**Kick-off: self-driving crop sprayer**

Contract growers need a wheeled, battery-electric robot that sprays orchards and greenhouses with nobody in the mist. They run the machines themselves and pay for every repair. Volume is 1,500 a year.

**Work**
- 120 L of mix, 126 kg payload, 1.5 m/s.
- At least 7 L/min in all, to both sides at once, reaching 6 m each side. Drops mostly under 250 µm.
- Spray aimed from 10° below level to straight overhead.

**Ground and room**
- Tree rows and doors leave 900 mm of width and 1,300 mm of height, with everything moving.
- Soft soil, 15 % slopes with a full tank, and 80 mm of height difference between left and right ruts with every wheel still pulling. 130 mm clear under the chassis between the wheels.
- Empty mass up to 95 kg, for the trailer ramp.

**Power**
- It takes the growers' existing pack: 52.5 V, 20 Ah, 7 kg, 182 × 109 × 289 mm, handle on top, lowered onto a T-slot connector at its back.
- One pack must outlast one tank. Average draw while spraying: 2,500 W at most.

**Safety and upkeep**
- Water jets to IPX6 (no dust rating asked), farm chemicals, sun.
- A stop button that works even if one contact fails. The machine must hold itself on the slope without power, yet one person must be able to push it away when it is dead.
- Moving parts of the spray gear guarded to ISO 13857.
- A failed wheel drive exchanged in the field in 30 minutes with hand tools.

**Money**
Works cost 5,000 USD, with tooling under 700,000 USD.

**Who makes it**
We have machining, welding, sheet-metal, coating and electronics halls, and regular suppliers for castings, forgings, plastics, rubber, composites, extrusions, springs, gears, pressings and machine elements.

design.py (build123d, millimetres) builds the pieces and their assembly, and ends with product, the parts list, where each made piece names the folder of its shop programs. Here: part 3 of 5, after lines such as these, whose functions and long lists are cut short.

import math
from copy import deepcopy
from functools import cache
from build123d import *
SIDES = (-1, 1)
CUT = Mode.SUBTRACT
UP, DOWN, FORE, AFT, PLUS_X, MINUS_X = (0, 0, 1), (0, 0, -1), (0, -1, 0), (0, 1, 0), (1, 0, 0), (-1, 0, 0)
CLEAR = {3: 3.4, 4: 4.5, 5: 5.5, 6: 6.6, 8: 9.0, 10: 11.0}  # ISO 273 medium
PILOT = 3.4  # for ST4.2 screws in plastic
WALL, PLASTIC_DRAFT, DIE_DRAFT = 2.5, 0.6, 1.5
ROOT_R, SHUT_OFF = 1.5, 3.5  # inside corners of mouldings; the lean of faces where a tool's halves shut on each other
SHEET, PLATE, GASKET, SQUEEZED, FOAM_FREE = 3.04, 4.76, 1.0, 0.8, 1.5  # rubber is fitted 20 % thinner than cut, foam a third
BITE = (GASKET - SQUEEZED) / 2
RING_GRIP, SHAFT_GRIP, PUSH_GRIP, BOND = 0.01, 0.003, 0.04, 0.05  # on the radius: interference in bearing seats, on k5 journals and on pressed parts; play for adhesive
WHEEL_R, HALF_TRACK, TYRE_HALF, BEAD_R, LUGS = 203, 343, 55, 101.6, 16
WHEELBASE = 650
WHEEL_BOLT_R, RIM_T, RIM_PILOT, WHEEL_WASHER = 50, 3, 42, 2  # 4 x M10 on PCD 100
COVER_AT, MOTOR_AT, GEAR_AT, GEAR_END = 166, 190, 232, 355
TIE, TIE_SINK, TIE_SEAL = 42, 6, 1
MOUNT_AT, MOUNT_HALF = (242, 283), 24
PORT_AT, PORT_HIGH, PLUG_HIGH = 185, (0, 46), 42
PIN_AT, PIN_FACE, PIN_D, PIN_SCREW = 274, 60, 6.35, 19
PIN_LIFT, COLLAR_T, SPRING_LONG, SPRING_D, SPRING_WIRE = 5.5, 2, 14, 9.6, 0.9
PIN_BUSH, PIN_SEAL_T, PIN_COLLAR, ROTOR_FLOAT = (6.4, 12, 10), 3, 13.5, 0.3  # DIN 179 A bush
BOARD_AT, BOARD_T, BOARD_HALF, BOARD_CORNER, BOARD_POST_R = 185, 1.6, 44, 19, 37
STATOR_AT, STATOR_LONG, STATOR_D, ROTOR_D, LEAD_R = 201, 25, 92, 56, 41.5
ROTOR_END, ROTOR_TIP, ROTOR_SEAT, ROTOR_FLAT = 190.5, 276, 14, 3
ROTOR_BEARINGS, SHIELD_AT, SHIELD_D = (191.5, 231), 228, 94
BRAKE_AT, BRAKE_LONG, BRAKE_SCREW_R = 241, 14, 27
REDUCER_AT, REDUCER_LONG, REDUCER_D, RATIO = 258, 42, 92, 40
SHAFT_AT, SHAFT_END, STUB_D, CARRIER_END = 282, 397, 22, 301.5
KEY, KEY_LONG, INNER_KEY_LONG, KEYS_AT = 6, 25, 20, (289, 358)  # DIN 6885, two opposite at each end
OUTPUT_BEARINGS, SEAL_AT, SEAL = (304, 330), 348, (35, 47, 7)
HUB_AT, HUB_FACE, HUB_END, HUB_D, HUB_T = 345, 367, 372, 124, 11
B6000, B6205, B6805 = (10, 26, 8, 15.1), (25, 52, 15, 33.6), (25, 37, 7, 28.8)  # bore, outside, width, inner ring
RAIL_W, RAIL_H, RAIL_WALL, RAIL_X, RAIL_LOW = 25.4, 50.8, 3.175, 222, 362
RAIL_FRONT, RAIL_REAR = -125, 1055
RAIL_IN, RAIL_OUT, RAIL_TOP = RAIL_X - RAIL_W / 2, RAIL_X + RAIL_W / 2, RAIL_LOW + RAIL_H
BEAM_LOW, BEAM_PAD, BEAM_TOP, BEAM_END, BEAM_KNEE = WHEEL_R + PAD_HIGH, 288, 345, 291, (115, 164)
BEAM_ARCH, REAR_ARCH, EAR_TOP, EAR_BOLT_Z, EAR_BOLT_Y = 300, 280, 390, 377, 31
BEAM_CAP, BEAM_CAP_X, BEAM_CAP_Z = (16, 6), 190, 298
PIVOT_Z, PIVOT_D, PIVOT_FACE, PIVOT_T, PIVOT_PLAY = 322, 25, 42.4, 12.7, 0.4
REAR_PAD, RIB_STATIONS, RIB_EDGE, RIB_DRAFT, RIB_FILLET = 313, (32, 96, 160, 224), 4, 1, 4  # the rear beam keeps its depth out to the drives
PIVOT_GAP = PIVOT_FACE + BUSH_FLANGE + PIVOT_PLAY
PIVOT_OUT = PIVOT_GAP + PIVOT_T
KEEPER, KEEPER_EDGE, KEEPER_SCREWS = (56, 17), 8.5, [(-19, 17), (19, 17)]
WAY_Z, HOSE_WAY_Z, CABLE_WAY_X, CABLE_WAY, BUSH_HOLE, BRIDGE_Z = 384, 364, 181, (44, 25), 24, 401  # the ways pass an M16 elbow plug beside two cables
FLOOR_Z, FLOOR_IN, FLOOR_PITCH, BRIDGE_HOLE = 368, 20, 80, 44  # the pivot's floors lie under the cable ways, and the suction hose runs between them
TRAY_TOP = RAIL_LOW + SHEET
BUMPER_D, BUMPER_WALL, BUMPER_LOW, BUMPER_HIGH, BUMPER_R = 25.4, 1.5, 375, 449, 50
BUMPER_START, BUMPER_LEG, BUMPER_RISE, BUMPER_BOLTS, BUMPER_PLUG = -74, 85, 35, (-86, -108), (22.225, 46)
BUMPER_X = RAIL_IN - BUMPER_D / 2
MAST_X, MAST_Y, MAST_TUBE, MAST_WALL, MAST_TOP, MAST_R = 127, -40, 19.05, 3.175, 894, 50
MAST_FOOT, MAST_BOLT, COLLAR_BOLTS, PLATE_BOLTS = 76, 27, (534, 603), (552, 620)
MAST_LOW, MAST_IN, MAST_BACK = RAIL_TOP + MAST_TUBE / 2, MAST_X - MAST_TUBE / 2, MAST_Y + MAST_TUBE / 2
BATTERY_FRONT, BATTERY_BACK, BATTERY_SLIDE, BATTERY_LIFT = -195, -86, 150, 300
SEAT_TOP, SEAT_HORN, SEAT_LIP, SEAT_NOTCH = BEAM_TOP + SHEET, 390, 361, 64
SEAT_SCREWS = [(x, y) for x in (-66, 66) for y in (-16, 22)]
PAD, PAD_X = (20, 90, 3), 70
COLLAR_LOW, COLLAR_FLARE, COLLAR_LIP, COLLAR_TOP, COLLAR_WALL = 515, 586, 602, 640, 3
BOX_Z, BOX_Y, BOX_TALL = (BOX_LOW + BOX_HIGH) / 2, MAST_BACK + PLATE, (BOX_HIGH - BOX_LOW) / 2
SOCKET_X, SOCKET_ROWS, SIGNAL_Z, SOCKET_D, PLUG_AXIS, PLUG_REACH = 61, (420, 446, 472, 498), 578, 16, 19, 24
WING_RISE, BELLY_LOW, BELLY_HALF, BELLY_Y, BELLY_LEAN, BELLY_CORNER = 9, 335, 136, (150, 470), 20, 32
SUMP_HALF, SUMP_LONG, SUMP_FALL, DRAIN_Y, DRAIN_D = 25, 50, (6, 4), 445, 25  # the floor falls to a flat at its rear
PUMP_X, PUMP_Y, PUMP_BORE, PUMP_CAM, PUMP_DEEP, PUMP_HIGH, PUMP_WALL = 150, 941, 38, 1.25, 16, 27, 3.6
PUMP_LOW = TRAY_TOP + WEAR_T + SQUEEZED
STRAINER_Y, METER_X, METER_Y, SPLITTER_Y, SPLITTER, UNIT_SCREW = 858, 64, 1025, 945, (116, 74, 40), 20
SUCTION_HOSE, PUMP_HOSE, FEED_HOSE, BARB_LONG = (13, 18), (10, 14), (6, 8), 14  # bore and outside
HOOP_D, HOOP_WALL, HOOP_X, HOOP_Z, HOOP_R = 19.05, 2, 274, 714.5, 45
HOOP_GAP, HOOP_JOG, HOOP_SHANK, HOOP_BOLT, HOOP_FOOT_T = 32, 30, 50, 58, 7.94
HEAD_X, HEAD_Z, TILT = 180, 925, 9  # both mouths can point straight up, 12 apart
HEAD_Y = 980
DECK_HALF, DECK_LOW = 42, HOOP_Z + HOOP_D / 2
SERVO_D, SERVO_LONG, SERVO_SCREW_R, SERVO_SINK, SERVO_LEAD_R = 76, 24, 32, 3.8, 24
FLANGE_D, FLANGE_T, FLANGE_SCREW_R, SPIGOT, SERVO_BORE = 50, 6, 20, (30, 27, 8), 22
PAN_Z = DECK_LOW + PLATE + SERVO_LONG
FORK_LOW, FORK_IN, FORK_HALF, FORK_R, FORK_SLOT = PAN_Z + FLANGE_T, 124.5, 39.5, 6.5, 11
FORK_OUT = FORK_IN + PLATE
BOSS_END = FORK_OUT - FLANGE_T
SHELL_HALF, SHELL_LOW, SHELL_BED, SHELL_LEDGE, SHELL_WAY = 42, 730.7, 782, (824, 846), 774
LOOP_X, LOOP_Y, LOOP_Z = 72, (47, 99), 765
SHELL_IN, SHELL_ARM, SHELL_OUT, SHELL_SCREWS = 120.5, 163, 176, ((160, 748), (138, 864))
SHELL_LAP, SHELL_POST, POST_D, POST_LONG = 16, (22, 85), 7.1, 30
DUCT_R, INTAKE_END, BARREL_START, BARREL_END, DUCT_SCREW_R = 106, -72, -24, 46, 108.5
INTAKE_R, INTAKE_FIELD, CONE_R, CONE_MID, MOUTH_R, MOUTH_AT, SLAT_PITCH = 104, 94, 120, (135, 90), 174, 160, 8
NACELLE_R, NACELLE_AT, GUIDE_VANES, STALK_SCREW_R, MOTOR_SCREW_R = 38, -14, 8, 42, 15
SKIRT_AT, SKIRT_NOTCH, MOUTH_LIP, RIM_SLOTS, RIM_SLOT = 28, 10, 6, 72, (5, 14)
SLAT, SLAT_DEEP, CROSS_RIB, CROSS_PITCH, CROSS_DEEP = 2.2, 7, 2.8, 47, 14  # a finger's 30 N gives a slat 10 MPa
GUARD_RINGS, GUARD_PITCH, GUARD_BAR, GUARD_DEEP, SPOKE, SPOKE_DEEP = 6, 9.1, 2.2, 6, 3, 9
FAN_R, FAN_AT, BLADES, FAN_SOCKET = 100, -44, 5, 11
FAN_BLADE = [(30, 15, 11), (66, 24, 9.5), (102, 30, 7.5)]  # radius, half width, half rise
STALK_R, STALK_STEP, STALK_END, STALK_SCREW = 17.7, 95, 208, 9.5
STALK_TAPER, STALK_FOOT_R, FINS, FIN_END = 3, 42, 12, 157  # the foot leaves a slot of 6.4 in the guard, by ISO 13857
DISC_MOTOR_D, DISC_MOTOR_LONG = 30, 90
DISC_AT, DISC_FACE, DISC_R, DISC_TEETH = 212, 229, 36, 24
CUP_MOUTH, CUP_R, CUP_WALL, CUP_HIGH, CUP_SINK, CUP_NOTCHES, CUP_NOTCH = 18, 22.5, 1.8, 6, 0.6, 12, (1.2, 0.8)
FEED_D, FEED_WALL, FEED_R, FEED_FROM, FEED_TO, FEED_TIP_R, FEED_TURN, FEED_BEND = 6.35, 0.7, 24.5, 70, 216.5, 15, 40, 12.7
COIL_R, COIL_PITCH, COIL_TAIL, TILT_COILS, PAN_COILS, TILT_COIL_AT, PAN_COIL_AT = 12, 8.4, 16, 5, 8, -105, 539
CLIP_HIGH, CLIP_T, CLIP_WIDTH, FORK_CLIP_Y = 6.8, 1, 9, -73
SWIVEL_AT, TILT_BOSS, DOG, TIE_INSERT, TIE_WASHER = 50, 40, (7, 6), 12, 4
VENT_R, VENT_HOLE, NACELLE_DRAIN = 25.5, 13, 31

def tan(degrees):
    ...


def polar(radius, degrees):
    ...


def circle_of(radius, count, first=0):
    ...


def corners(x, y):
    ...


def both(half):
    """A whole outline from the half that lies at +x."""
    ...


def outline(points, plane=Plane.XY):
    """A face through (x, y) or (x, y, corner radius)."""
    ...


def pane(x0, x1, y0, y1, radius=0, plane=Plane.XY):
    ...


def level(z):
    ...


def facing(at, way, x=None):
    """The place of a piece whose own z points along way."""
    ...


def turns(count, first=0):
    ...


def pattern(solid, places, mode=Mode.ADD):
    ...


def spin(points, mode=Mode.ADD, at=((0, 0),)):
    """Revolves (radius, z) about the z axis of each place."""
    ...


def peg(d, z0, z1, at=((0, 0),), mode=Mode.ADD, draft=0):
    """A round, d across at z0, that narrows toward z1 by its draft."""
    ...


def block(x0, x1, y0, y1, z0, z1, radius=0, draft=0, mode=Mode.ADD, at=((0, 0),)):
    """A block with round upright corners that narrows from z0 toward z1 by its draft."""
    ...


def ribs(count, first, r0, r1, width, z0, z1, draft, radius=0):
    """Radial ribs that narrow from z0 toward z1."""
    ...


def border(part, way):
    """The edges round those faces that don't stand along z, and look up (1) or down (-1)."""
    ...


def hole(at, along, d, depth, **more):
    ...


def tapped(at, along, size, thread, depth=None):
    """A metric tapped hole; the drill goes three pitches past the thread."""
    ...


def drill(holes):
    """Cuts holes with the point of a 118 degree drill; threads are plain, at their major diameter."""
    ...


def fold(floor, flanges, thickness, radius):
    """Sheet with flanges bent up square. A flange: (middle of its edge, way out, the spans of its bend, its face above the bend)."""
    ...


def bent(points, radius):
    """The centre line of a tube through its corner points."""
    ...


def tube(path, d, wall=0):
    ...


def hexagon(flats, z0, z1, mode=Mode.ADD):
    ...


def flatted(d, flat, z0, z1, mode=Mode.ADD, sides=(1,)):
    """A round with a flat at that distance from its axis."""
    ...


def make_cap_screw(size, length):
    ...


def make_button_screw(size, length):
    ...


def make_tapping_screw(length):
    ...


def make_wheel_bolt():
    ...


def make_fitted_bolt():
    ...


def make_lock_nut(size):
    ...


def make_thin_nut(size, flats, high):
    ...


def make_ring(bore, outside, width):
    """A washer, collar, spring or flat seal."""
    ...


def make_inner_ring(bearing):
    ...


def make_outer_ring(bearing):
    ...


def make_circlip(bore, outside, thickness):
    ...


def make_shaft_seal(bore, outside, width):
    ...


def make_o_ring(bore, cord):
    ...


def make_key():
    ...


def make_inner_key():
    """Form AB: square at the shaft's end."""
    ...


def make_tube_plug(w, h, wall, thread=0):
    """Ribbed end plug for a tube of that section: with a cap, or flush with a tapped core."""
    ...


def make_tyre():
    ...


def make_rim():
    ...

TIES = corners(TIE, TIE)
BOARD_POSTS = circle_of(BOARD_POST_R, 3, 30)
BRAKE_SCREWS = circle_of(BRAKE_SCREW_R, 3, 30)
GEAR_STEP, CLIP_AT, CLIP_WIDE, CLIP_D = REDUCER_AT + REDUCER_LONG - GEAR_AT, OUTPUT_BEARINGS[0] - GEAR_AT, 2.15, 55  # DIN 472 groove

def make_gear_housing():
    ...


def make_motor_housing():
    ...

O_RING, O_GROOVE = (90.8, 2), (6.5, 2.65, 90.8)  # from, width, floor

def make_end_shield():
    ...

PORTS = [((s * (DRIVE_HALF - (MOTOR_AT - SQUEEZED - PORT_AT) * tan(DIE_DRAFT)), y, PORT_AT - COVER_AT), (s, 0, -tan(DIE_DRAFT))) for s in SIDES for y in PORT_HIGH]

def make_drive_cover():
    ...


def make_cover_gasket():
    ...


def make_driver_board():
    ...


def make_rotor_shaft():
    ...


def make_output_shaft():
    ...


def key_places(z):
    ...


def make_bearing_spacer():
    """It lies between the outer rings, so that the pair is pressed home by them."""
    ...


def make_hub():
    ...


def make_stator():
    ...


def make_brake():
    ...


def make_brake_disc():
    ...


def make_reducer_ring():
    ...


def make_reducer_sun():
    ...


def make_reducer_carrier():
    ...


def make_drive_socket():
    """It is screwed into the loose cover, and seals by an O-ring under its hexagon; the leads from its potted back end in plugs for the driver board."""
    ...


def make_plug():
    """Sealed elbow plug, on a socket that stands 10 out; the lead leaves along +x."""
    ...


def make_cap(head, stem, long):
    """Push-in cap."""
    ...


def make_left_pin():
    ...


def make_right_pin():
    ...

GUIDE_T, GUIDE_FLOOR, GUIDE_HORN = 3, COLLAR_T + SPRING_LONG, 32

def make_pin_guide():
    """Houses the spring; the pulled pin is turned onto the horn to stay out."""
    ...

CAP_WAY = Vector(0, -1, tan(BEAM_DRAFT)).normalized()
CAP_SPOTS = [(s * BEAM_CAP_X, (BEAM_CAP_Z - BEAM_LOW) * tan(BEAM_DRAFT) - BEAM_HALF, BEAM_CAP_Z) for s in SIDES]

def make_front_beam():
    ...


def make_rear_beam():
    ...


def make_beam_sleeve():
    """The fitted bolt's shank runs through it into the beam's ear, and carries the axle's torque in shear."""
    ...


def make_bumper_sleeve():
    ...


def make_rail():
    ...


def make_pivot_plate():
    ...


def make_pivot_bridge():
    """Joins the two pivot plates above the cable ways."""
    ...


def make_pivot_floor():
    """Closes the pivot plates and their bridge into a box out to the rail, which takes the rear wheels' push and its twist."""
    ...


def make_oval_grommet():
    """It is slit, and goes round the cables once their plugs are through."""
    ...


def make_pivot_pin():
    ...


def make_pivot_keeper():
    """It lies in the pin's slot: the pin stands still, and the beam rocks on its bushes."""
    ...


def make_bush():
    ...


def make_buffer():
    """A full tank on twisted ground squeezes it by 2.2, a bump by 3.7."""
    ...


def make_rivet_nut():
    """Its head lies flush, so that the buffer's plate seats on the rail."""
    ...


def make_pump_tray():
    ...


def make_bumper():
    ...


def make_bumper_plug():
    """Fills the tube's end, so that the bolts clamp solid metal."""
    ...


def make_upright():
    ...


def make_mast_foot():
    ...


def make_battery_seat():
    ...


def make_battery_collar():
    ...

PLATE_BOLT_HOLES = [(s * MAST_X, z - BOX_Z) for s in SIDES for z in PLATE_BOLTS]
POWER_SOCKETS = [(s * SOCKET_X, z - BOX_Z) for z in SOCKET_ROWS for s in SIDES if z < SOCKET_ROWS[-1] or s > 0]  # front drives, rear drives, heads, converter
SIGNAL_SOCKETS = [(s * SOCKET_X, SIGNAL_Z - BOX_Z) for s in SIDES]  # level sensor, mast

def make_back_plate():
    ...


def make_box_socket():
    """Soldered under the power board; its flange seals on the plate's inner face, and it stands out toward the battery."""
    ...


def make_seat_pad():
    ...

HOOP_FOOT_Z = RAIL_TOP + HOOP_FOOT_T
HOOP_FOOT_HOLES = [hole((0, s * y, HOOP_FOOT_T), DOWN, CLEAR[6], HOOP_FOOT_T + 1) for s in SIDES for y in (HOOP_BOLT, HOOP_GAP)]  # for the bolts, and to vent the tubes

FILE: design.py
def hoop_points():
    shank = HOOP_FOOT_Z + HOOP_SHANK
    return both([(RAIL_X, 0, HOOP_FOOT_Z), (RAIL_X, 0, shank), (HOOP_X, 0, shank + (HOOP_X - RAIL_X) / tan(HOOP_JOG)), (HOOP_X, 0, HOOP_Z)])


def make_hoop():
    return tube(bent(hoop_points(), HOOP_R), HOOP_D, HOOP_WALL)


def flat_hoop_foot():
    with BuildSketch() as sketch:
        RectangleRounded(RAIL_W + 3, 2 * HOOP_BOLT + 24, 5)
    return sketch.sketch


def make_hoop_foot():
    with BuildPart() as part:
        extrude(flat_hoop_foot(), HOOP_FOOT_T)
        drill(HOOP_FOOT_HOLES)
    return part.part


SERVO_SCREWS, FLANGE_SCREWS = circle_of(SERVO_SCREW_R, 4, 45), circle_of(FLANGE_SCREW_R, 4, 45)
DECK_HOLES = [tapped((x, y, PLATE), DOWN, 4, PLATE + 1.5, PLATE + 2) for x, y in SERVO_SCREWS]


def flat_deck():
    with BuildSketch() as sketch:
        RectangleRounded(2 * DECK_HALF, 2 * DECK_HALF, 10)
        Circle(BUSH_HOLE / 2, mode=CUT)
        with Locations([(s * SERVO_LEAD_R, 0) for s in SIDES]):
            Circle(5, mode=CUT)
    return sketch.sketch


def make_cable_bush(d, long):
    with BuildPart() as part:
        spin([(d / 2 - 0.8, long), (d / 2 - 0.4, long), (d / 2 + PUSH_GRIP, long - 1), (d / 2 + PUSH_GRIP, 0), (d / 2 + 2, 0), (d / 2 + 2, -1.2), (d / 2 - 0.8, -1.2, 0.8)])
    return part.part


def make_deck():
    with BuildPart() as part:
        extrude(flat_deck(), PLATE)
        drill(DECK_HOLES)
    return part.part


def make_servo_case():
    with BuildPart() as part:
        spin([(15.1, -SERVO_LONG), (SERVO_D / 2 - 1, -SERVO_LONG), (SERVO_D / 2, 1 - SERVO_LONG), (SERVO_D / 2, 0), (25.1, 0), (25.1, -6), (27, -6), (27, -12), (15.1, -12)])
        peg(CLEAR[4], -SERVO_LONG, 0, SERVO_SCREWS, CUT)
        for face, floor in ((0, -SERVO_SINK), (-SERVO_LONG, SERVO_SINK - SERVO_LONG)):
            peg(7.6, face, floor, SERVO_SCREWS, CUT)
    return part.part


def make_servo_output():
    d, flats, long = SPIGOT
    with BuildPart() as part:
        spin([(0, 1 - SERVO_LONG), (15, 1 - SERVO_LONG), (15, -11.9), (26.9, -11.9), (26.9, -6.1), (FLANGE_D / 2, -6.1), (FLANGE_D / 2, FLANGE_T), (0, FLANGE_T)])
        flatted(d + 2 * PUSH_GRIP, flats / 2, FLANGE_T, FLANGE_T + long, sides=SIDES)
        peg(SERVO_BORE, -SERVO_LONG, FLANGE_T + long, mode=CUT)
        peg(4, FLANGE_T - 9, FLANGE_T, FLANGE_SCREWS, CUT)
    return part.part


FORK_AXIS, TRUNNION_PILOT, TRUNNION_T = HEAD_Z - FORK_LOW, 28.5, 4
CLIP_REACH = polar(MOTOR_SCREW_R, 45)[0]
CLIP_HOLE = [tapped((CLIP_REACH, FORK_CLIP_Y, PLATE), DOWN, 4, PLATE + 1.5, PLATE + 2)]
FORK_HOLES = [tapped((x, s * FORK_OUT, FORK_AXIS + z), (0, -s, 0), 4, PLATE + 1.5, PLATE + 2) for s, pattern in ((1, SERVO_SCREWS), (-1, FLANGE_SCREWS)) for x, z in pattern]
POST_HOLES = [hole((x, y, PLATE), DOWN, POST_D, PLATE + 2) for x, y in corners(*SHELL_POST)]


def flat_fork():
    edge, axis = FORK_IN - FORK_R, FORK_AXIS - PLATE - FORK_R
    with BuildSketch() as floor:
        Rectangle(2 * FORK_HALF, 2 * edge)
        with Locations([(0, s * edge) for s in SIDES]):
            Circle(FORK_SLOT, mode=CUT)
        Circle(SPIGOT[0] / 2 + 0.1, mode=CUT)
        with Locations(FLANGE_SCREWS):
            Circle(CLEAR[4] / 2, mode=CUT)

    def arm(bore):
        with BuildSketch() as sketch:
            add(outline(both([(FORK_HALF, 0), (FORK_HALF, axis - 30), (FORK_HALF - 1.5, axis)])))
            with Locations((0, axis)):
                Circle(FORK_HALF - 1.5)
                Circle(bore / 2, mode=CUT)
            SlotOverall(50, 2 * FORK_SLOT, rotation=90, mode=CUT)
        return sketch.sketch
    spans = [(-FORK_HALF, -FORK_SLOT), (FORK_SLOT, FORK_HALF)]
    return floor.sketch, [((0, edge), AFT, spans, arm(FLANGE_D + 1)), ((0, -edge), FORE, spans, arm(TRUNNION_PILOT + 0.2))]


def make_fork():
    with BuildPart() as part:
        fold(*flat_fork(), PLATE, FORK_R)
        drill(FORK_HOLES + POST_HOLES + CLIP_HOLE)
    return part.part


def make_cable_clip():
    """Rubber-lined P-clip; the cable runs along y."""
    along = [facing((0, 0, CLIP_HIGH), AFT)]
    with BuildPart() as part:
        block(-3, CLIP_REACH + 4.5, -CLIP_WIDTH / 2, CLIP_WIDTH / 2, 0, CLIP_T, 1)
        peg(2 * CLIP_HIGH - 0.4, -CLIP_WIDTH / 2, CLIP_WIDTH / 2, along)
        peg(7.8, -CLIP_WIDTH, CLIP_WIDTH, along, CUT)
        peg(4.3, 0, CLIP_T, [(CLIP_REACH, 0)], CUT)
    return part.part


def shell_body(inset):
    """Half of the fork's cover: x across the fork, y up from the tilt axis, z out from the seam."""
    low, bed, ledge, top = SHELL_LOW - HEAD_Z, SHELL_BED - HEAD_Z, [z - HEAD_Z for z in SHELL_LEDGE], SHELL_HALF + 4
    side = [(SHELL_OUT - inset, low + inset, 14 - inset), (SHELL_OUT - inset, ledge[0] - 0.27 * inset, 12 - inset), (SHELL_ARM - inset, ledge[1] - 0.27 * inset, 8 + inset), (SHELL_ARM - inset, top),
            (SHELL_IN + inset, top), (SHELL_IN + inset, bed - inset, 22 + inset)]
    with BuildPart() as part:
        extrude(outline(both(side)), SHELL_HALF + 1, taper=PLASTIC_DRAFT)
        crown = [(low - 1, -1), (SHELL_HALF + 0.5 - inset, -1), (SHELL_HALF + 0.5 - inset, SHELL_HALF - inset, SHELL_HALF + 0.5 - inset), (low - 1, SHELL_HALF - inset)]
        extrude(outline(crown, Plane.YZ), 200, both=True, mode=Mode.INTERSECT)
        fillet([edge for edge in border(part, 1) if edge.center().Z > 1], 4 - inset)
    return part.part


SHELL_BOSSES = [(y, z - HEAD_Z) for y, z in SHELL_SCREWS]
SHELL_SOLE = SHELL_LOW + (SHELL_POST[0] - 3.8) * tan(PLASTIC_DRAFT)
SHELL_HOLES = [hole((s * SHELL_POST[1], SHELL_SOLE - HEAD_Z, SHELL_POST[0]), AFT, CLEAR[4], 5) for s in SIDES]


def shell_windows():
    with BuildPart() as part:
        peg(55, -SHELL_IN - 4, SHELL_IN + 4, [facing((0, 0, -1), PLUS_X)])
        peg(SERVO_D + 3, 0, 6, [facing((0, SHELL_LOW - HEAD_Z - 1, -0.8), AFT)])
    return part.part


@cache
def mould_fork_shell():
    pilots = [(-x, y) for x, y in SHELL_BOSSES]
    with BuildPart() as part:
        add(shell_body(0))
        add(shell_body(WALL), mode=CUT)
        add(shell_windows(), mode=CUT)
        for s in SIDES:  # for the feed hose's loop
            block(*sorted((s * (LOOP_Y[0] - 7), s * (LOOP_Y[1] + 7))), LOOP_Z - HEAD_Z - 2, LOOP_Z - HEAD_Z + 10.5, SHELL_HALF - WALL, SHELL_HALF, 5, mode=CUT)
        peg(14, SHELL_HALF - 1, -SHELL_LAP, SHELL_BOSSES, draft=PLASTIC_DRAFT)
        fillet(part.edges(Select.NEW).filter_by(GeomType.CIRCLE), ROOT_R)
        peg(10, SHELL_HALF, WALL - SHELL_LAP, SHELL_BOSSES, CUT, PLASTIC_DRAFT)
        peg(CLEAR[4], -SHELL_LAP, WALL - SHELL_LAP, SHELL_BOSSES, CUT)
        peg(8.6, SHELL_HALF - 1, SHELL_LAP, pilots, draft=PLASTIC_DRAFT)
        fillet(part.edges(Select.NEW).filter_by(GeomType.CIRCLE), ROOT_R / 2)
        peg(PILOT + 0.1, SHELL_LAP, SHELL_HALF - WALL, pilots, CUT, PLASTIC_DRAFT)
    return part.part


def make_fork_shell():
    with BuildPart() as part:
        add(mould_fork_shell())
        drill(SHELL_HOLES)
    return part.part


TRUNNION_LONG, TRUNNION_BORE = FLANGE_T + B6805[2], 19
TRUNNION_PROFILE = [(B6805[0] / 2 - 0.5, TRUNNION_LONG), (B6805[0] / 2 + SHAFT_GRIP, TRUNNION_LONG - 0.5), (B6805[0] / 2 + SHAFT_GRIP, FLANGE_T), (TRUNNION_PILOT / 2, FLANGE_T), (TRUNNION_PILOT / 2, 0), (FLANGE_D / 2, 0), (FLANGE_D / 2, -TRUNNION_T)]
TRUNNION_HOLES = [hole((x, y, -TRUNNION_T), UP, CLEAR[4], TRUNNION_T + 1) for x, y in FLANGE_SCREWS]


def make_trunnion():
    with BuildPart() as part:
        spin([(TRUNNION_BORE / 2, TRUNNION_LONG), *TRUNNION_PROFILE, (TRUNNION_BORE / 2, -TRUNNION_T)])
        drill(TRUNNION_HOLES)
    return part.part


# Spray head: z runs along the duct from the tilt axis, y toward the tilt servo

DUCT_SCREWS, MOTOR_SCREWS = circle_of(DUCT_SCREW_R, 4, 45), circle_of(MOTOR_SCREW_R, 4, 45)
STALK_SCREWS, FAN_SCREWS = circle_of(STALK_SCREW_R, 4, 180 / GUIDE_VANES), circle_of(MOTOR_SCREW_R, 3)
NACELLE_FLOOR, PILOTS_MEET, TIE_AT = NACELLE_AT + 3, 14, BOSS_END - 1

def barrel_socket(side):
    """The room in one trunnion boss: the servo's spigot, drive pins and tie bolt (1), or the bearing and the hose's way (-1)."""
    d, flats, long = SPIGOT
    with BuildPart() as part:
        if side > 0:
            flatted(d, flats / 2, BOSS_END - long - 0.5, BOSS_END, sides=SIDES)
            peg(flats + 1, BOSS_END, DUCT_R - 4, draft=1)
            ribs(4, 0, 0, TILT_BOSS / 2 - 2.8, 15, BOSS_END, DUCT_R - 4, 1, 2.5)  # cored out between the pins
            peg(DOG[0] + 0.1, BOSS_END, BOSS_END - DOG[1] - 0.5, FLANGE_SCREWS)
            peg(DOG[0] - 0.6, BOSS_END, DUCT_R - 4, FLANGE_SCREWS, draft=1)
            peg(2 * DUCT_R + 0.4, -30, 30, [facing((0, 0, 0), AFT)], CUT)
            peg(13.6, DUCT_R - 1, TIE_AT, mode=CUT, draft=1)
            fillet(part.faces().filter_by(GeomType.CYLINDER).sort_by(SortBy.AREA)[-1].edges(), ROOT_R)
            peg(7, TIE_AT, TIE_AT - TIE_INSERT)
            peg(6.8, TIE_AT, DUCT_R - 0.5, draft=1)
        else:
            peg(B6805[1] + 4 * BOND, BOSS_END - B6805[2], BOSS_END)
            peg(34.5, BOSS_END - 1, DUCT_R - 8, draft=1)
            peg(20.4, DUCT_R, NACELLE_R - 6, draft=PLASTIC_DRAFT)
    return facing((0, 0, 0), (0, side, 0), PLUS_X) * part.part


def barrel_half(end, hub):
    """Duct, nacelle, guide vanes and screw bosses, drafted from the tilt axis toward one end."""
    thick, lean = 3.4, abs(end) * tan(PLASTIC_DRAFT)
    with BuildPart() as part:
        def round_roots():
            fillet(part.edges(Select.NEW).filter_by(lambda e: e.bounding_box().size.Z > 10), ROOT_R)
        peg(8.6, 0, hub, STALK_SCREWS, draft=PLASTIC_DRAFT)
        ribs(4, 180 / GUIDE_VANES, NACELLE_R - 2.5, STALK_SCREW_R, 8.2, 0, hub, PLASTIC_DRAFT)
        peg(8.6, 0, end, [turn * Pos(DUCT_SCREW_R, 0) for turn in turns(4, 45)], draft=PLASTIC_DRAFT)
        peg(2 * NACELLE_R, 0, hub, draft=PLASTIC_DRAFT)
        round_roots()
        spin([(DUCT_R - thick, 0), (DUCT_R, 0), (DUCT_R - lean, end), (DUCT_R - thick + lean, end)])
        round_roots()
        ribs(GUIDE_VANES, 180 / GUIDE_VANES, NACELLE_R - 2, DUCT_R - 1.5, 2.8, 0, min(hub, BARREL_END - 6), PLASTIC_DRAFT)
        round_roots()
    return part.part


def make_barrel():
    with BuildPart() as part:
        add([barrel_half(BARREL_START, NACELLE_AT), barrel_half(BARREL_END, BARREL_END)])
        with BuildPart():  # the trunnion bosses
            half = TILT_BOSS / 2
            peg(43, DUCT_R - 10, BOSS_END, [facing((0, 0, 0), FORE)])
            extrude(outline(both([(half, -half, 5), (half + 0.3, 0), (half, half, 5)]), Plane.XZ.offset(-BOSS_END)), BOSS_END - DUCT_R + 10, dir=FORE)
            peg(2 * DUCT_R - 3, -30, 30, mode=CUT)
        fillet(part.edges(Select.NEW), ROOT_R)
        spin([(0, BARREL_END), (NACELLE_R - 2.8, BARREL_END), (NACELLE_R - 2.8 - (BARREL_END - NACELLE_FLOOR) * tan(PLASTIC_DRAFT), NACELLE_FLOOR, ROOT_R), (0, NACELLE_FLOOR)], CUT)
        add([barrel_socket(s) for s in SIDES], mode=CUT)
        for mouth, screws in ((BARREL_END, DUCT_SCREWS + STALK_SCREWS), (BARREL_START, DUCT_SCREWS), (NACELLE_AT, STALK_SCREWS)):
            peg(PILOT + 0.1, mouth, PILOTS_MEET, screws, CUT, PLASTIC_DRAFT)
        peg(CLEAR[4], NACELLE_AT, NACELLE_FLOOR, MOTOR_SCREWS, CUT)
        peg(FAN_SOCKET + 1, NACELLE_AT, NACELLE_FLOOR, mode=CUT)
        peg(5, NACELLE_AT, NACELLE_FLOOR + ROOT_R, [(s * NACELLE_DRAIN, 0) for s in SIDES], CUT)
    return part.part


def make_tilt_insert():
    with BuildPart() as part:
        spin([(3, -TIE_INSERT), (3.5, -TIE_INSERT), (3.5, 0), (3, 0)])
    return part.part


def make_drive_pin():
    """Screwed into the tilt servo's flange; four of them turn the head."""
    with BuildPart() as part:
        spin([(0, -7), (2, -7), (2, 0), (DOG[0] / 2, 0), (DOG[0] / 2, DOG[1] - 0.8), (DOG[0] / 2 - 0.5, DOG[1]), (0, DOG[1])])
        hexagon(3, DOG[1] - 2.5, DOG[1], CUT)
    return part.part


def ears(radius, root, first, z0, z1, draft=0):
    """Four screw ears on a rim."""
    ribs(4, first, root, radius + 5.5, 11, z0, z1, draft, 5)


def intake_room(inset):
    """Its side leans in behind the rim's slots."""
    slots_end = INTAKE_END + RIM_SLOT[1]
    knee = INTAKE_R - inset - (BARREL_START - slots_end) * tan(1)
    with BuildPart() as part:
        spin([(0, INTAKE_END + inset), (knee - (RIM_SLOT[1] - inset) * tan(SHUT_OFF), INTAKE_END + inset, 6.5 - inset), (knee, slots_end), (INTAKE_R - inset, BARREL_START), (0, BARREL_START)])
    return part.part


def wedge(x0, x1, y0, y1, z, deep):
    """A moulded slot or rib, which narrows upward from z by a degree a side."""
    lean = deep * tan(1)
    return Solid.make_wedge(y1 - y0, deep, x1 - x0, lean, lean, y1 - y0 - lean, x1 - x0 - lean, Plane((x0, y0, z), x_dir=AFT, z_dir=PLUS_X))


def make_intake():
    """Deep slats lie across three deeper ribs, in a ring; a row of slots runs round its rim."""
    ring, back = INTAKE_FIELD + SLAT, INTAKE_END + SLAT_DEEP
    reach = lambda at, wide: math.sqrt((ring - 0.3) ** 2 - (abs(at) + wide / 2) ** 2)
    slats = [wedge(x - SLAT / 2, x + SLAT / 2, -reach(x, SLAT), reach(x, SLAT), INTAKE_END, SLAT_DEEP) for x in range(-11 * SLAT_PITCH, INTAKE_FIELD, SLAT_PITCH)]
    cross_ribs = [wedge(-reach(y, CROSS_RIB), reach(y, CROSS_RIB), y - CROSS_RIB / 2, y + CROSS_RIB / 2, INTAKE_END, CROSS_DEEP) for y in (-CROSS_PITCH, 0, CROSS_PITCH)]
    with BuildPart() as part:
        spin([(0, INTAKE_END), (INTAKE_R - 0.8, INTAKE_END, 7), (INTAKE_R, BARREL_START), (0, BARREL_START)])
        ears(DUCT_SCREW_R, INTAKE_R - 9, 45, BARREL_START - 3, BARREL_START)
        add(intake_room(WALL), mode=CUT)
        peg(CLEAR[4], BARREL_START - 3, BARREL_START, DUCT_SCREWS, CUT)
        peg(2 * ring - 0.2, INTAKE_END + 1, back, draft=1)
        peg(2 * INTAKE_FIELD, back, INTAKE_END, mode=CUT, draft=1)
        add(slats + cross_ribs)
        rim_slot = wedge(ring + 0.5, INTAKE_R + 2, -RIM_SLOT[0] / 2, RIM_SLOT[0] / 2, INTAKE_END - 1, RIM_SLOT[1] + 1)
        add([place * rim_slot for place in turns(RIM_SLOTS)], mode=CUT, clean=False)
    return part.part


def cone_body(inset):
    """The flare, with a lip at its mouth; its shoulder reaches back over the barrel, and is notched at the screws."""
    sleeve, floor, skirt = DUCT_R + 0.2 + 0.7 * inset, BARREL_END + inset, SKIRT_AT + 1.5 * inset
    with BuildPart() as part:
        with BuildSketch(Plane.XZ) as sketch:
            with BuildLine():
                flare = ThreePointArc((CONE_R - 1.1 * inset, BARREL_END + 0.2 * inset), (CONE_MID[0] - 1.1 * inset, CONE_MID[1]), (MOUTH_R - 0.2 - inset, MOUTH_AT - MOUTH_LIP + 0.3 * inset))
                Polyline(flare @ 1, (MOUTH_R - inset, MOUTH_AT), (0, MOUTH_AT), (0, floor), (sleeve, floor), (sleeve + 0.25, skirt), (DUCT_R + 4.2 - 0.3 * inset, skirt), flare @ 0)
            make_face()
            fillet(sketch.vertices().sort_by_distance(flare @ 1)[0], 8 - inset)
        revolve(axis=Axis.Z)
        half = SKIRT_NOTCH / 2 + inset + 0.4
        pattern(wedge(DUCT_R - 5, CONE_R + 5, -half, half, SKIRT_AT - 1, floor - SKIRT_AT + 1), turns(4, 45), CUT)
    return part.part


def make_cone():
    floor, rings = BARREL_END + WALL, [DUCT_R - 3 - (k + 1) * GUARD_PITCH for k in range(GUARD_RINGS)]
    with BuildPart() as part:
        add(cone_body(0))
        add(cone_body(WALL), mode=CUT)
        with BuildSketch(level(BARREL_END)) as gaps:  # finger guard
            for r in rings:
                Circle(r + GUARD_PITCH)
                Circle(r + GUARD_BAR, mode=CUT)
            with PolarLocations(DUCT_R / 2, GUIDE_VANES, 180 / GUIDE_VANES):
                Rectangle(DUCT_R, SPOKE, mode=CUT)
            Circle(rings[-1])
        extrude(gaps.sketch, WALL, mode=CUT)
        with BuildPart():  # its rings and spokes are deeper than the wall
            for r in rings:
                spin([(r, floor), (r + GUARD_BAR, floor), (r + GUARD_BAR - 0.1, BARREL_END + GUARD_DEEP), (r + 0.1, BARREL_END + GUARD_DEEP)])
            pattern(wedge(rings[-1] + 0.5, DUCT_R + 1.5, -SPOKE / 2, SPOKE / 2, floor, SPOKE_DEEP - WALL), turns(GUIDE_VANES, 180 / GUIDE_VANES))
        peg(CLEAR[4], BARREL_END, floor, DUCT_SCREWS, CUT)
    return part.part


FAN_T, FAN_MID, FAN_LONG = 2.6, 10, 26


def blade_loft(below=-FAN_T / 2, above=FAN_T / 2, margin=0, spread=0):
    """A twisted blade's sheet, between two heights off its middle."""
    def section(r, w, rise):
        w, rise = w + margin, rise * (w + margin) / w
        return outline([(-w, FAN_MID - rise + below), (w, FAN_MID + rise + below), (w + spread, FAN_MID + rise + above), (-w - spread, FAN_MID - rise + above)], Plane.YZ.offset(r))
    with BuildPart() as part:
        loft([section(*row) for row in FAN_BLADE])
    return part.part


def blade_lee():
    """The room behind a blade, where the hub's draft runs the other way."""
    return blade_loft(0, 40, 0.4, 2)


def make_fan():
    with BuildPart() as lee:
        add(blade_lee())
        peg(2 * NACELLE_R - 1.2, -3, 70, mode=CUT, draft=0.8)
    with BuildPart() as part:
        spin([(0, -3), (NACELLE_R - 0.5, -3, 2), (NACELLE_R, FAN_LONG), (0, FAN_LONG)])
        pattern(lee.part, turns(BLADES), CUT)
        pattern(blade_loft(), turns(BLADES))
        peg(2 * FAN_R, -20, 40, mode=Mode.INTERSECT)
        roots = part.edges().filter_by(GeomType.BSPLINE).filter_by(lambda e: e.length > 35 and all(math.hypot(v.X, v.Y) < NACELLE_R + 0.5 for v in e.vertices()))
        fillet(roots, ROOT_R)
        spin([(0, 0), (NACELLE_R - 4, 0, 1.5), (NACELLE_R - 3.5, FAN_LONG), (0, FAN_LONG)], CUT)
        peg(CLEAR[4], -3, 0, FAN_SCREWS, CUT)
        peg(8.1, -3, 0, mode=CUT)
        peg(VENT_HOLE, -3, 0, circle_of(VENT_R, 6, 30), CUT)  # the fan's own pressure drives air through the motor
    return part.part


def make_fan_motor():
    """Outrunner: its foot and stator, from the mounting face backward; its socket stands up into the nacelle."""
    with BuildPart() as part:
        spin([(0, 0), (28, 0), (28, -6), (24.8, -6), (24.8, -21.9), (4.05, -21.9), (4.05, -4), (0, -4)])
        peg(FAN_SOCKET, 0, -NACELLE_AT - 1)
        peg(4, -9, 0, MOTOR_SCREWS, CUT)
    return part.part


def make_fan_rotor():
    top = FAN_AT - NACELLE_AT
    with BuildPart() as part:
        spin([(0, top - 3), (4, top - 3), (4, top), (30, top, 2), (30, -6.5), (25.2, -6.5), (25.2, -22), (4, -22), (4, -4.1), (0, -4.1)])
        peg(4, top, top + 7, FAN_SCREWS, CUT)
        peg(6, top, -22, circle_of(VENT_R - 3.5, 6, 30), CUT)
    return part.part


def stalk_body(inset):
    with BuildPart() as part:
        spin([(0, BARREL_END), (NACELLE_R - 0.5 - inset, BARREL_END), (32 - inset, STALK_STEP - inset, 4 - inset), (STALK_R + STALK_TAPER - inset, STALK_STEP - inset, 1.5 + inset), (STALK_R - inset, STALK_END - inset, 2.8 - inset), (0, STALK_END - inset)])
    return part.part


STALK_TAB = 46
STALK_HOLES = [*(hole((x, y, BARREL_END), UP, CLEAR[4], 4) for x, y in STALK_SCREWS), hole((FEED_R, 0, STALK_STEP + 8), DOWN, 6.5, 13), hole((0, 0, STALK_END), DOWN, 9, 4),
               *(hole((0, s * STALK_SCREW, STALK_END), DOWN, CLEAR[3], 3) for s in SIDES)]


@cache
def cast_stalk():
    with BuildPart() as part:
        add(stalk_body(0))
        peg(2 * STALK_FOOT_R, BARREL_END, BARREL_END + 3, draft=DIE_DRAFT)
        ears(STALK_SCREW_R, 28, 180 / GUIDE_VANES, BARREL_END, BARREL_END + 3, DIE_DRAFT)
        foot, head = (pane(STALK_R - 1, r, -w, w, plane=level(z)) for r, w, z in ((30, 2, STALK_STEP - 1), (27, 0.9, FIN_END)))
        pattern(loft([foot, head], ruled=True, mode=Mode.PRIVATE), turns(FINS)[1:])  # the feed tube takes the first one's place
        block(30, STALK_TAB, -13, 13, BARREL_END, BARREL_END + 3, 1, DIE_DRAFT)  # gate tab
        peg(11.4, STALK_STEP - 2, STALK_STEP + 8, [(FEED_R, 0)], draft=DIE_DRAFT)
        add(stalk_body(WALL), mode=CUT)
        peg(5.6, STALK_STEP + 8, STALK_STEP, [(FEED_R, 0)], CUT, DIE_DRAFT)
    return part.part


def make_stalk():
    """Finned aluminium: it carries the disc motor's 53 W of loss into the air stream, with a rise under 40 K."""
    with BuildPart() as part:
        add(cast_stalk())
        drill(STALK_HOLES)
    return part.part


FEED_POINTS = [(0, 0, 0), (0, 0, FEED_TO - FEED_FROM - (FEED_R - FEED_TIP_R) / tan(FEED_TURN)), (FEED_TIP_R - FEED_R, 0, FEED_TO - FEED_FROM)]


def make_feed_tube():
    """Its end turns in, and aims at the disc's hub inside the feed cup."""
    return tube(bent(FEED_POINTS, FEED_BEND), FEED_D, FEED_WALL)


def make_feed_swivel():
    """Push-in union that grips hose and tube, and lets the hose turn as the head tilts."""
    seat, grip = FEED_FROM - SWIVEL_AT, FEED_D / 2 - PUSH_GRIP
    with BuildPart() as part:
        spin([(FEED_HOSE[1] / 2, 0), (6.5, 0), (6.5, seat), (5.5, seat + 1), (5.5, seat + 12), (grip, seat + 12), (grip, seat), (2.5, seat), (2.5, 14), (FEED_HOSE[1] / 2, 14)])
    return part.part


def make_disc_motor():
    r = DISC_MOTOR_D / 2
    with BuildPart() as part:
        spin([(0, -DISC_MOTOR_LONG), (r, -DISC_MOTOR_LONG), (r, -0.5), (r - 0.5, 0), (4.1, 0), (4.1, -8), (7.2, -8), (7.2, -68), (0, -68)])
        peg(3, -6, 0, [(0, s * STALK_SCREW) for s in SIDES], CUT)
    return part.part


def make_motor_potting():
    """Poured round the disc motor, it joins its whole length to the stalk's wall: 14 W/K."""
    r, bore = DISC_MOTOR_D / 2, lambda z: STALK_R - WALL - z * STALK_TAPER / (STALK_END - STALK_STEP)
    with BuildPart() as part:
        spin([(r, -DISC_MOTOR_LONG), (bore(-DISC_MOTOR_LONG), -DISC_MOTOR_LONG), (bore(-0.5), -0.5), (r, -0.5)])
    return part.part


def make_disc_rotor():
    seat = DISC_AT - STALK_END + WALL
    with BuildPart() as part:
        spin([(0, -67.9), (7, -67.9), (7, -8.1), (4, -8.1), (4, seat), (0, seat)])
        flatted(6, 2.5, seat, seat + WALL - 0.2)
        peg(5, seat, seat + 9.5)
    return part.part


DISC_HIGH = DISC_FACE - DISC_AT
DISC_DISH, DISC_BACK, CUP_TOP = [(7, WALL), (8, DISC_HIGH)], DISC_HIGH - WALL, CUP_HIGH + CUP_SINK


def make_disc():
    """The liquid spreads from the feed cup over its back, and is flung out between the teeth."""
    inner, outer = CUP_R - 0.1, CUP_R + CUP_WALL + 0.2
    with BuildPart() as part:
        spin([(0, 0), (9.5, 0), (10.5, DISC_BACK, 2), (DISC_R, DISC_BACK), (DISC_R, DISC_HIGH), *reversed(DISC_DISH), (0, WALL)])
        spin([(inner, DISC_BACK), (outer, DISC_BACK), (outer, DISC_BACK + CUP_SINK), (inner, DISC_BACK + CUP_SINK)], CUT)  # centres the cup
        peg(3, DISC_HIGH - 1, DISC_HIGH - 8, circle_of(DISC_R - 2, DISC_TEETH), draft=3)
        flatted(6.05, 2.53, 0, WALL, CUT)
    return part.part


def make_feed_cup():
    """It turns with the disc. The liquid stands behind its lip as a ring, 1 deep at 5 L/min, and the notches share it out evenly all round."""
    wide, high = CUP_NOTCH
    with BuildPart() as part:
        spin([(CUP_MOUTH, 0), (CUP_R + CUP_WALL - 0.1, 0, 1.5), (CUP_R + CUP_WALL, CUP_HIGH - high), (CUP_R + CUP_WALL, CUP_TOP), (CUP_R, CUP_TOP), (CUP_R - 0.1, CUP_WALL, 0.5), (CUP_MOUTH, CUP_WALL)])
        block(CUP_R - 1, CUP_R + CUP_WALL + 1, -wide / 2, wide / 2, CUP_HIGH - high, CUP_TOP, mode=CUT, at=turns(CUP_NOTCHES, 180 / CUP_NOTCHES))
    return part.part


# Places

DRIVES = [(side, y) for y in (0, WHEELBASE) for side in SIDES]
WHEEL_NAMES = ["front right", "front left", "rear right", "rear left"]
HEAD_NAMES = ["right", "left"]
AXLES = [facing((0, y, WHEEL_R), (side, 0, 0), (0, side, 0)) for side, y in DRIVES]
PINS = [facing((side * PIN_AT, y - PIN_FACE, WHEEL_R), FORE, PLUS_X) for side, y in DRIVES]
BLANKS = [facing((side * PIN_AT, y + PIN_FACE, WHEEL_R), AFT) for side, y in DRIVES]
DUCTS = [Vector(side * math.cos(math.radians(TILT)), 0, math.sin(math.radians(TILT))) for side in SIDES]
HEADS = [facing((side * HEAD_X, HEAD_Y, HEAD_Z), duct, Vector(AFT).cross(duct)) for side, duct in zip(SIDES, DUCTS)]
STALKS = [head * Rot(0, 0, 90 + 90 * side) for side, head in zip(SIDES, HEADS)]  # the feed tubes lie on top
FORKS = [Pos(side * HEAD_X, HEAD_Y, FORK_LOW) for side in SIDES]
PAN_SERVOS = [Pos(side * HEAD_X, HEAD_Y, PAN_Z) for side in SIDES]
TILT_SERVOS = [head * facing((0, FORK_OUT, 0), FORE, PLUS_X) for head in HEADS]
TILT_CASES = [facing((side * HEAD_X, HEAD_Y + FORK_OUT, HEAD_Z), FORE, PLUS_X) for side in SIDES]
TRUNNIONS = [facing((side * HEAD_X, HEAD_Y - FORK_OUT, HEAD_Z), AFT, PLUS_X) for side in SIDES]
IDLERS = [at * Pos(0, 0, FLANGE_T) for at in TRUNNIONS]
SHELLS = [facing((side * HEAD_X, HEAD_Y, HEAD_Z), (way, 0, 0), (0, way, 0)) for side in SIDES for way in SIDES]
PUMPS = [Pos(side * PUMP_X, PUMP_Y, PUMP_LOW) for side in SIDES]
BOX = facing((0, BOX_Y, BOX_Z), AFT, MINUS_X)
BAR = Pos(0, MAST_Y, 0)
DRIVE_SOCKETS = [facing((side * COVER_AT, y, WHEEL_R + PLUG_HIGH), (-side, 0, 0), AFT) for side, y in DRIVES]
POWER_PLUGS = [facing((-x, MAST_BACK, BOX_Z + y), FORE, (-x, 0, 0)) for x, y in POWER_SOCKETS]
SIGNAL_PLUGS = [facing((-x, MAST_BACK, BOX_Z + y), FORE, UP) for x, y in SIGNAL_SOCKETS]
PIVOT = facing((0, WHEELBASE, PIVOT_Z), AFT, MINUS_X)
DRAIN = facing((0, DRAIN_Y, BELLY_LOW), DOWN)
METERS = [Pos(side * METER_X, METER_Y, TRAY_TOP) * Rot(0, 0, side * 90) for side in SIDES]
PIVOT_ENDS = [facing((0, WHEELBASE, PIVOT_Z), way) for way in (FORE, AFT)]
PLATE_FACES = [facing((0, WHEELBASE + s * (PIVOT_GAP + PIVOT_T), 0), (0, -s, 0), (s, 0, 0)) for s in SIDES]
FLIP = Rot(180, 0, 0)
MAST_BOLTS = [(s * RAIL_X, MAST_Y + t * MAST_BOLT) for s in SIDES for t in SIDES]
HOOP_BOLTS = [(s * RAIL_X, HEAD_Y + t * HOOP_BOLT) for s in SIDES for t in SIDES]
EAR_BOLTS, BUMPER_SPOTS = [(s * EAR_BOLT_Y, EAR_BOLT_Z) for s in SIDES], [(y, BUMPER_LOW) for y in BUMPER_BOLTS]
COLLAR_NUT = MAST_IN - COLLAR_WALL - 0.14


def put(piece, places, z=0, points=((0, 0),), turn=Location()):
    """Copies of a piece: at each place, on each point of the level z."""
    return [place * Pos(x, y, z) * turn * piece for place in places for x, y in points]


def across(piece, x, spots, inward=False):
    """Copies on both sides at (y, z), with their own z pointing outward."""
    return [facing((s * x, y, z), (-s if inward else s, 0, 0)) * piece for s in SIDES for y, z in spots]


def route(d, finish, *stations):
    """A cable or hose through (body, corner point), bent at 3.2 diameters; the bodies change along straight runs."""
    bodies, points = [s[0] for s in stations], [Vector(s[1]) for s in stations]
    ways = [(b - a).normalized() for a, b in zip(points, points[1:])]
    through = [(bodies[0], points[0], ways[0])]
    for body, point, before, after in zip(bodies[1:], points[1:], ways, ways[1:]):
        lead = 3.2 * d * tan(before.get_angle(after) / 2)
        through += [(body, point - before * lead, before), (body, point + after * lead, after)] if lead > 0.01 else [(body, point, after)]
    through.append((bodies[-1], points[-1], ways[-1]))
    return {"d": d, "finish": finish, "through": rounded(through)}


def rounded(through):
    return [[body, [round(v, 2) for v in point], [round(v, 4) for v in way]] for body, point, way in through]


def coil_long(count):
    return count * COIL_PITCH + 2 * COIL_TAIL


def coiled(before, body, place, count, after):
    """Two runs of one cable on the z axis of place, with a heat-set coil of so many turns between them, whose axis lies a pitch toward +x.
    The half turn at each end is drawn out into a tail, which leads smoothly into its run."""
    def point(t):
        lead, trail = max(0, 1 - t), max(0, t - count)
        turn, tail = t - (1 - lead ** 2 + trail ** 2) / 2, lead + trail
        x, y = polar(COIL_R - (COIL_R - COIL_PITCH) * tail ** 2 * (3 - 2 * tail), 360 * turn)
        return (place * Pos(COIL_PITCH - x, -y, COIL_PITCH * turn + COIL_TAIL * (1 - lead ** 2 + trail ** 2))).position
    quarters = [k / 4 for k in range(1, 4 * (count + 1))]
    coil = rounded((body, point(t), (point(t + 0.01) - point(t - 0.01)).normalized()) for t in quarters)
    return {**before, "through": before["through"] + coil + after["through"]}


def on(body, *points, place=Location()):
    return [(body, (place * Pos(*p)).position) for p in points]


if __name__ == "__main__":
    HERE = [Location()]
    m3x6, m4x10 = make_cap_screw(3, 6), make_cap_screw(4, 10)
    tapping, short_tapping, cable_bush = make_tapping_screw(16), make_tapping_screw(13), make_cable_bush(BUSH_HOLE, PLATE - 0.3)
    m5_nut, m6_nut, clip = make_lock_nut(5), make_lock_nut(6), make_cable_clip()
    m6x12, plug, box_socket, socket_nut = make_cap_screw(6, 12), make_plug(), make_box_socket(), make_thin_nut(SOCKET_D, 19, 3)
    tyre, left_pin, right_pin, servo_case, servo_output = make_tyre(), make_left_pin(), make_right_pin(), make_servo_case(), make_servo_output()
    assembly = Compound(children=[
        *put(make_rail(), HERE, RAIL_LOW + RAIL_H / 2, [(s * RAIL_X, 0) for s in SIDES]),  # Rail
        *across(make_beam_sleeve(), RAIL_IN, EAR_BOLTS),  # Beam sleeve
        *across(make_bumper_sleeve(), RAIL_IN, BUMPER_SPOTS),  # Bumper sleeve
        *put(make_pivot_plate(), [facing((0, WHEELBASE, PIVOT_Z), (0, s, 0), (-s, 0, 0)) for s in SIDES], PIVOT_GAP),  # Pivot plate
        Pos(0, WHEELBASE, BRIDGE_Z) * make_pivot_bridge(),  # Pivot bridge-1
        *put(make_pivot_floor(), HERE, FLOOR_Z, [(s * (FLOOR_IN + RAIL_IN) / 2, WHEELBASE) for s in SIDES]),  # Pivot floor
        *put(make_oval_grommet(), PLATE_FACES, 0, [(s * CABLE_WAY_X, WAY_Z) for s in SIDES]),  # Oval grommet
        *put(cable_bush, PLATE_FACES, 0, [(0, HOSE_WAY_Z)]),  # Cable bush
        Pos(0, 0, RAIL_LOW) * make_pump_tray(),  # Pump tray-1
        *put(make_tube_plug(RAIL_W, RAIL_H, RAIL_WALL), [facing((s * RAIL_X, y, RAIL_LOW + RAIL_H / 2), way, PLUS_X) for y, way in ((RAIL_FRONT, FORE), (RAIL_REAR, AFT)) for s in SIDES]),  # Rail cap
        *put(make_rivet_nut(), HERE, RAIL_LOW, [(s * RAIL_X, WHEELBASE) for s in SIDES]),  # Rivet nut
        *put(make_buffer(), HERE, RAIL_LOW, [(s * RAIL_X, WHEELBASE) for s in SIDES]),  # Buffer
        make_front_beam(),  # Front beam-1
        *put(make_cap(BEAM_CAP[0], BEAM_CAP[1] + 2 * PUSH_GRIP, 5), [facing(at, CAP_WAY) for at in CAP_SPOTS]),  # Beam cap
        *across(make_fitted_bolt(), RAIL_OUT, EAR_BOLTS),  # Beam screw
        Pos(0, WHEELBASE, 0) * make_rear_beam(),  # Rear beam-1
        *put(make_bush(), PIVOT_ENDS, PIVOT_FACE),  # Pivot bush
        PIVOT * make_pivot_pin(),  # Pivot pin-1
        PIVOT * Pos(0, 0, PIVOT_OUT) * make_pivot_keeper(),  # Pivot keeper-1
        *put(m6x12, [PIVOT], PIVOT_OUT + PLATE, KEEPER_SCREWS),  # Keeper screw
        make_bumper(),  # Bumper-1
        *put(make_bumper_plug(), [facing((s * BUMPER_X, BUMPER_START, BUMPER_LOW), FORE, PLUS_X) for s in SIDES]),  # Bumper plug
        *across(make_cap_screw(6, 60), RAIL_OUT, BUMPER_SPOTS),  # Bumper bolt
        *across(m6_nut, RAIL_IN - BUMPER_D, BUMPER_SPOTS, True),  # Bumper nut

        *put(make_gear_housing(), AXLES, GEAR_AT),  # Gear housing
        *put(make_motor_housing(), AXLES, MOTOR_AT),  # Motor housing
        *put(make_end_shield(), AXLES, SHIELD_AT),  # End shield
        *put(make_o_ring(*O_RING), AXLES, SHIELD_AT + O_GROOVE[0] + O_GROOVE[1] / 2),  # Shield O-ring
        *put(make_cover_gasket(), AXLES, MOTOR_AT - SQUEEZED - BITE),  # Cover gasket
        *put(make_drive_cover(), AXLES, COVER_AT),  # Drive cover
        *put(make_ring(5.1, 9, TIE_SEAL), AXLES, COVER_AT + TIE_SINK, TIES, FLIP),  # Tie seal
        *put(make_cap_screw(5, 70), AXLES, COVER_AT + TIE_SINK - TIE_SEAL, TIES, FLIP),  # Tie screw
        *put(make_button_screw(3, 4), [axle * Pos(0, 0, COVER_AT) * facing(*port) for axle in AXLES for port in PORTS]),  # Port screw
        *put(make_drive_socket(), DRIVE_SOCKETS),  # Drive socket
        *put(plug, DRIVE_SOCKETS + POWER_PLUGS),  # Power plug
        *put(make_driver_board(), AXLES, BOARD_AT, turn=Rot(0, 180, 0)),  # Driver board
        *put(m3x6, AXLES, BOARD_AT - BOARD_T, BOARD_POSTS, FLIP),  # Board screw
        *put(make_stator(), AXLES, STATOR_AT),  # Wheel stator
        *put(make_ring(ROTOR_SEAT - PUSH_GRIP, ROTOR_D, STATOR_LONG - 8), AXLES, STATOR_AT + 4),  # Wheel rotor
        *put(make_rotor_shaft(), AXLES, ROTOR_END),  # Rotor shaft
        *put(make_ring(0, 6, 2.5), AXLES, ROTOR_END - 2.5),  # Encoder magnet
        *put(make_inner_ring(B6000), [axle * Pos(0, 0, at) for axle in AXLES for at in ROTOR_BEARINGS]),  # Rotor bearing inner
        *put(make_outer_ring(B6000), [axle * Pos(0, 0, at) for axle in AXLES for at in ROTOR_BEARINGS]),  # Rotor bearing outer
        *put(make_brake(), AXLES, BRAKE_AT),  # Brake
        *put(make_brake_disc(), AXLES, BRAKE_AT),  # Brake disc
        *put(make_cap_screw(3, 16), AXLES, BRAKE_AT + BRAKE_LONG - 2, BRAKE_SCREWS),  # Brake screw
        *put(make_reducer_ring(), AXLES, REDUCER_AT),  # Reducer ring
        *put(make_reducer_sun(), AXLES, REDUCER_AT),  # Reducer sun
        *put(make_reducer_carrier(), AXLES, REDUCER_AT),  # Reducer carrier
        *put(make_output_shaft(), AXLES, SHAFT_AT),  # Output shaft
        *put(make_inner_key(), [axle * place for axle in AXLES for place in key_places(KEYS_AT[0])]),  # Carrier key
        *put(make_key(), [axle * place for axle in AXLES for place in key_places(KEYS_AT[1])]),  # Key

        *put(make_inner_ring(B6205), [axle * Pos(0, 0, at) for axle in AXLES for at in OUTPUT_BEARINGS]),  # Wheel bearing inner
        *put(make_outer_ring(B6205), [axle * Pos(0, 0, at) for axle in AXLES for at in OUTPUT_BEARINGS]),  # Wheel bearing outer
        *put(make_bearing_spacer(), AXLES, OUTPUT_BEARINGS[0] + B6205[2]),  # Bearing spacer
        *put(make_circlip(46, CLIP_D, 2), AXLES, OUTPUT_BEARINGS[0] - 2.05),  # Bearing circlip
        *put(make_shaft_seal(*SEAL), AXLES, SEAL_AT),  # Hub seal
        *put(make_hub(), AXLES, HUB_AT, turn=Rot(0, 0, 90)),  # Hub
        *put(make_ring(17, 30, 3), AXLES, HUB_END),  # Hub washer
        *put(make_lock_nut(16), AXLES, HUB_END + 3),  # Hub nut
        *put(make_rim(), AXLES, HALF_TRACK),  # Rim
        *put(tyre, [facing((side * HALF_TRACK, y, WHEEL_R), PLUS_X, AFT) for side, y in DRIVES]),  # Tyre
        *put(make_ring(10.5, 20, WHEEL_WASHER), AXLES, HUB_FACE + RIM_T, circle_of(WHEEL_BOLT_R, 4, 45)),  # Wheel washer
        *put(make_wheel_bolt(), AXLES, HUB_FACE + RIM_T + WHEEL_WASHER, circle_of(WHEEL_BOLT_R, 4, 45)),  # Wheel bolt
        *put(make_cap_screw(8, 35), [Pos(side * x, 0, BEAM_PAD) for side in SIDES for x in MOUNT_AT], 0, [(0, s * MOUNT_HALF) for s in SIDES]),  # Mount screw
        *put(make_cap_screw(8, 60), [Pos(side * x, WHEELBASE, REAR_PAD) for side in SIDES for x in MOUNT_AT], 0, [(0, s * MOUNT_HALF) for s in SIDES]),  # Rear mount screw
        *put(right_pin, PINS[0::2]),  # Right freewheel pin
        *put(left_pin, PINS[1::2]),  # Left freewheel pin
        *put(make_ring(PIN_D - 2 * PUSH_GRIP, PIN_COLLAR, COLLAR_T), PINS),  # Pin collar
        *put(make_ring(SPRING_D - 2 * SPRING_WIRE, SPRING_D, SPRING_LONG), PINS, COLLAR_T),  # Pin spring
        *put(make_ring(PIN_BUSH[0], PIN_BUSH[1] + 2 * RING_GRIP, PIN_BUSH[2]), PINS, -PIN_SEAL_T - PIN_BUSH[2] - 0.2),  # Pin bush
        *put(make_ring(PIN_D - 0.2, PIN_BUSH[1] + 0.6, PIN_SEAL_T), PINS, -PIN_SEAL_T - 0.2),  # Pin seal
        *put(make_pin_guide(), PINS),  # Pin guide
        *put(m4x10, PINS, GUIDE_T, [(0, s * PIN_SCREW) for s in SIDES]),  # Guide screw
        *put(make_cap(16, PIN_BUSH[1] + 0.6, 8), BLANKS),  # Blanking plug

        *put(make_upright(), [Pos(s * MAST_X, MAST_Y, 0) * Rot(0, 0, 90 - 90 * s) for s in SIDES]),  # Upright
        *put(make_mast_foot(), HERE, MAST_LOW, [(s * RAIL_X, MAST_Y) for s in SIDES]),  # Mast foot
        *put(make_cap_screw(6, 80), HERE, RAIL_TOP + MAST_TUBE, MAST_BOLTS),  # Mast bolt
        *put(m6_nut, HERE, RAIL_LOW, MAST_BOLTS + HOOP_BOLTS, FLIP),  # Rail nut
        *put(make_tube_plug(MAST_TUBE, MAST_TUBE, MAST_WALL, 6), [BAR], MAST_TOP, [(s * MAST_X, 0) for s in SIDES]),  # Mast insert
        Pos(0, 0, BEAM_TOP) * make_battery_seat(),  # Battery seat-1
        *put(m6x12, HERE, SEAT_TOP, SEAT_SCREWS),  # Seat screw
        *put(make_seat_pad(), HERE, SEAT_TOP, [(s * PAD_X, (BATTERY_FRONT + BATTERY_BACK) / 2) for s in SIDES]),  # Seat pad
        make_battery_collar(),  # Battery collar-1
        *across(make_cap_screw(5, 30), MAST_X + MAST_TUBE / 2, [(MAST_Y, z) for z in COLLAR_BOLTS]),  # Collar bolt
        *across(m5_nut, COLLAR_NUT, [(MAST_Y, z) for z in COLLAR_BOLTS], True),  # Collar nut
        BOX * Pos(0, 0, -PLATE) * make_back_plate(),  # Back plate-1
        *put(make_button_screw(5, 30), [BOX], -PLATE - MAST_TUBE, PLATE_BOLT_HOLES, FLIP),  # Plate bolt
        *put(m5_nut, [BOX], 0, PLATE_BOLT_HOLES),  # Plate nut
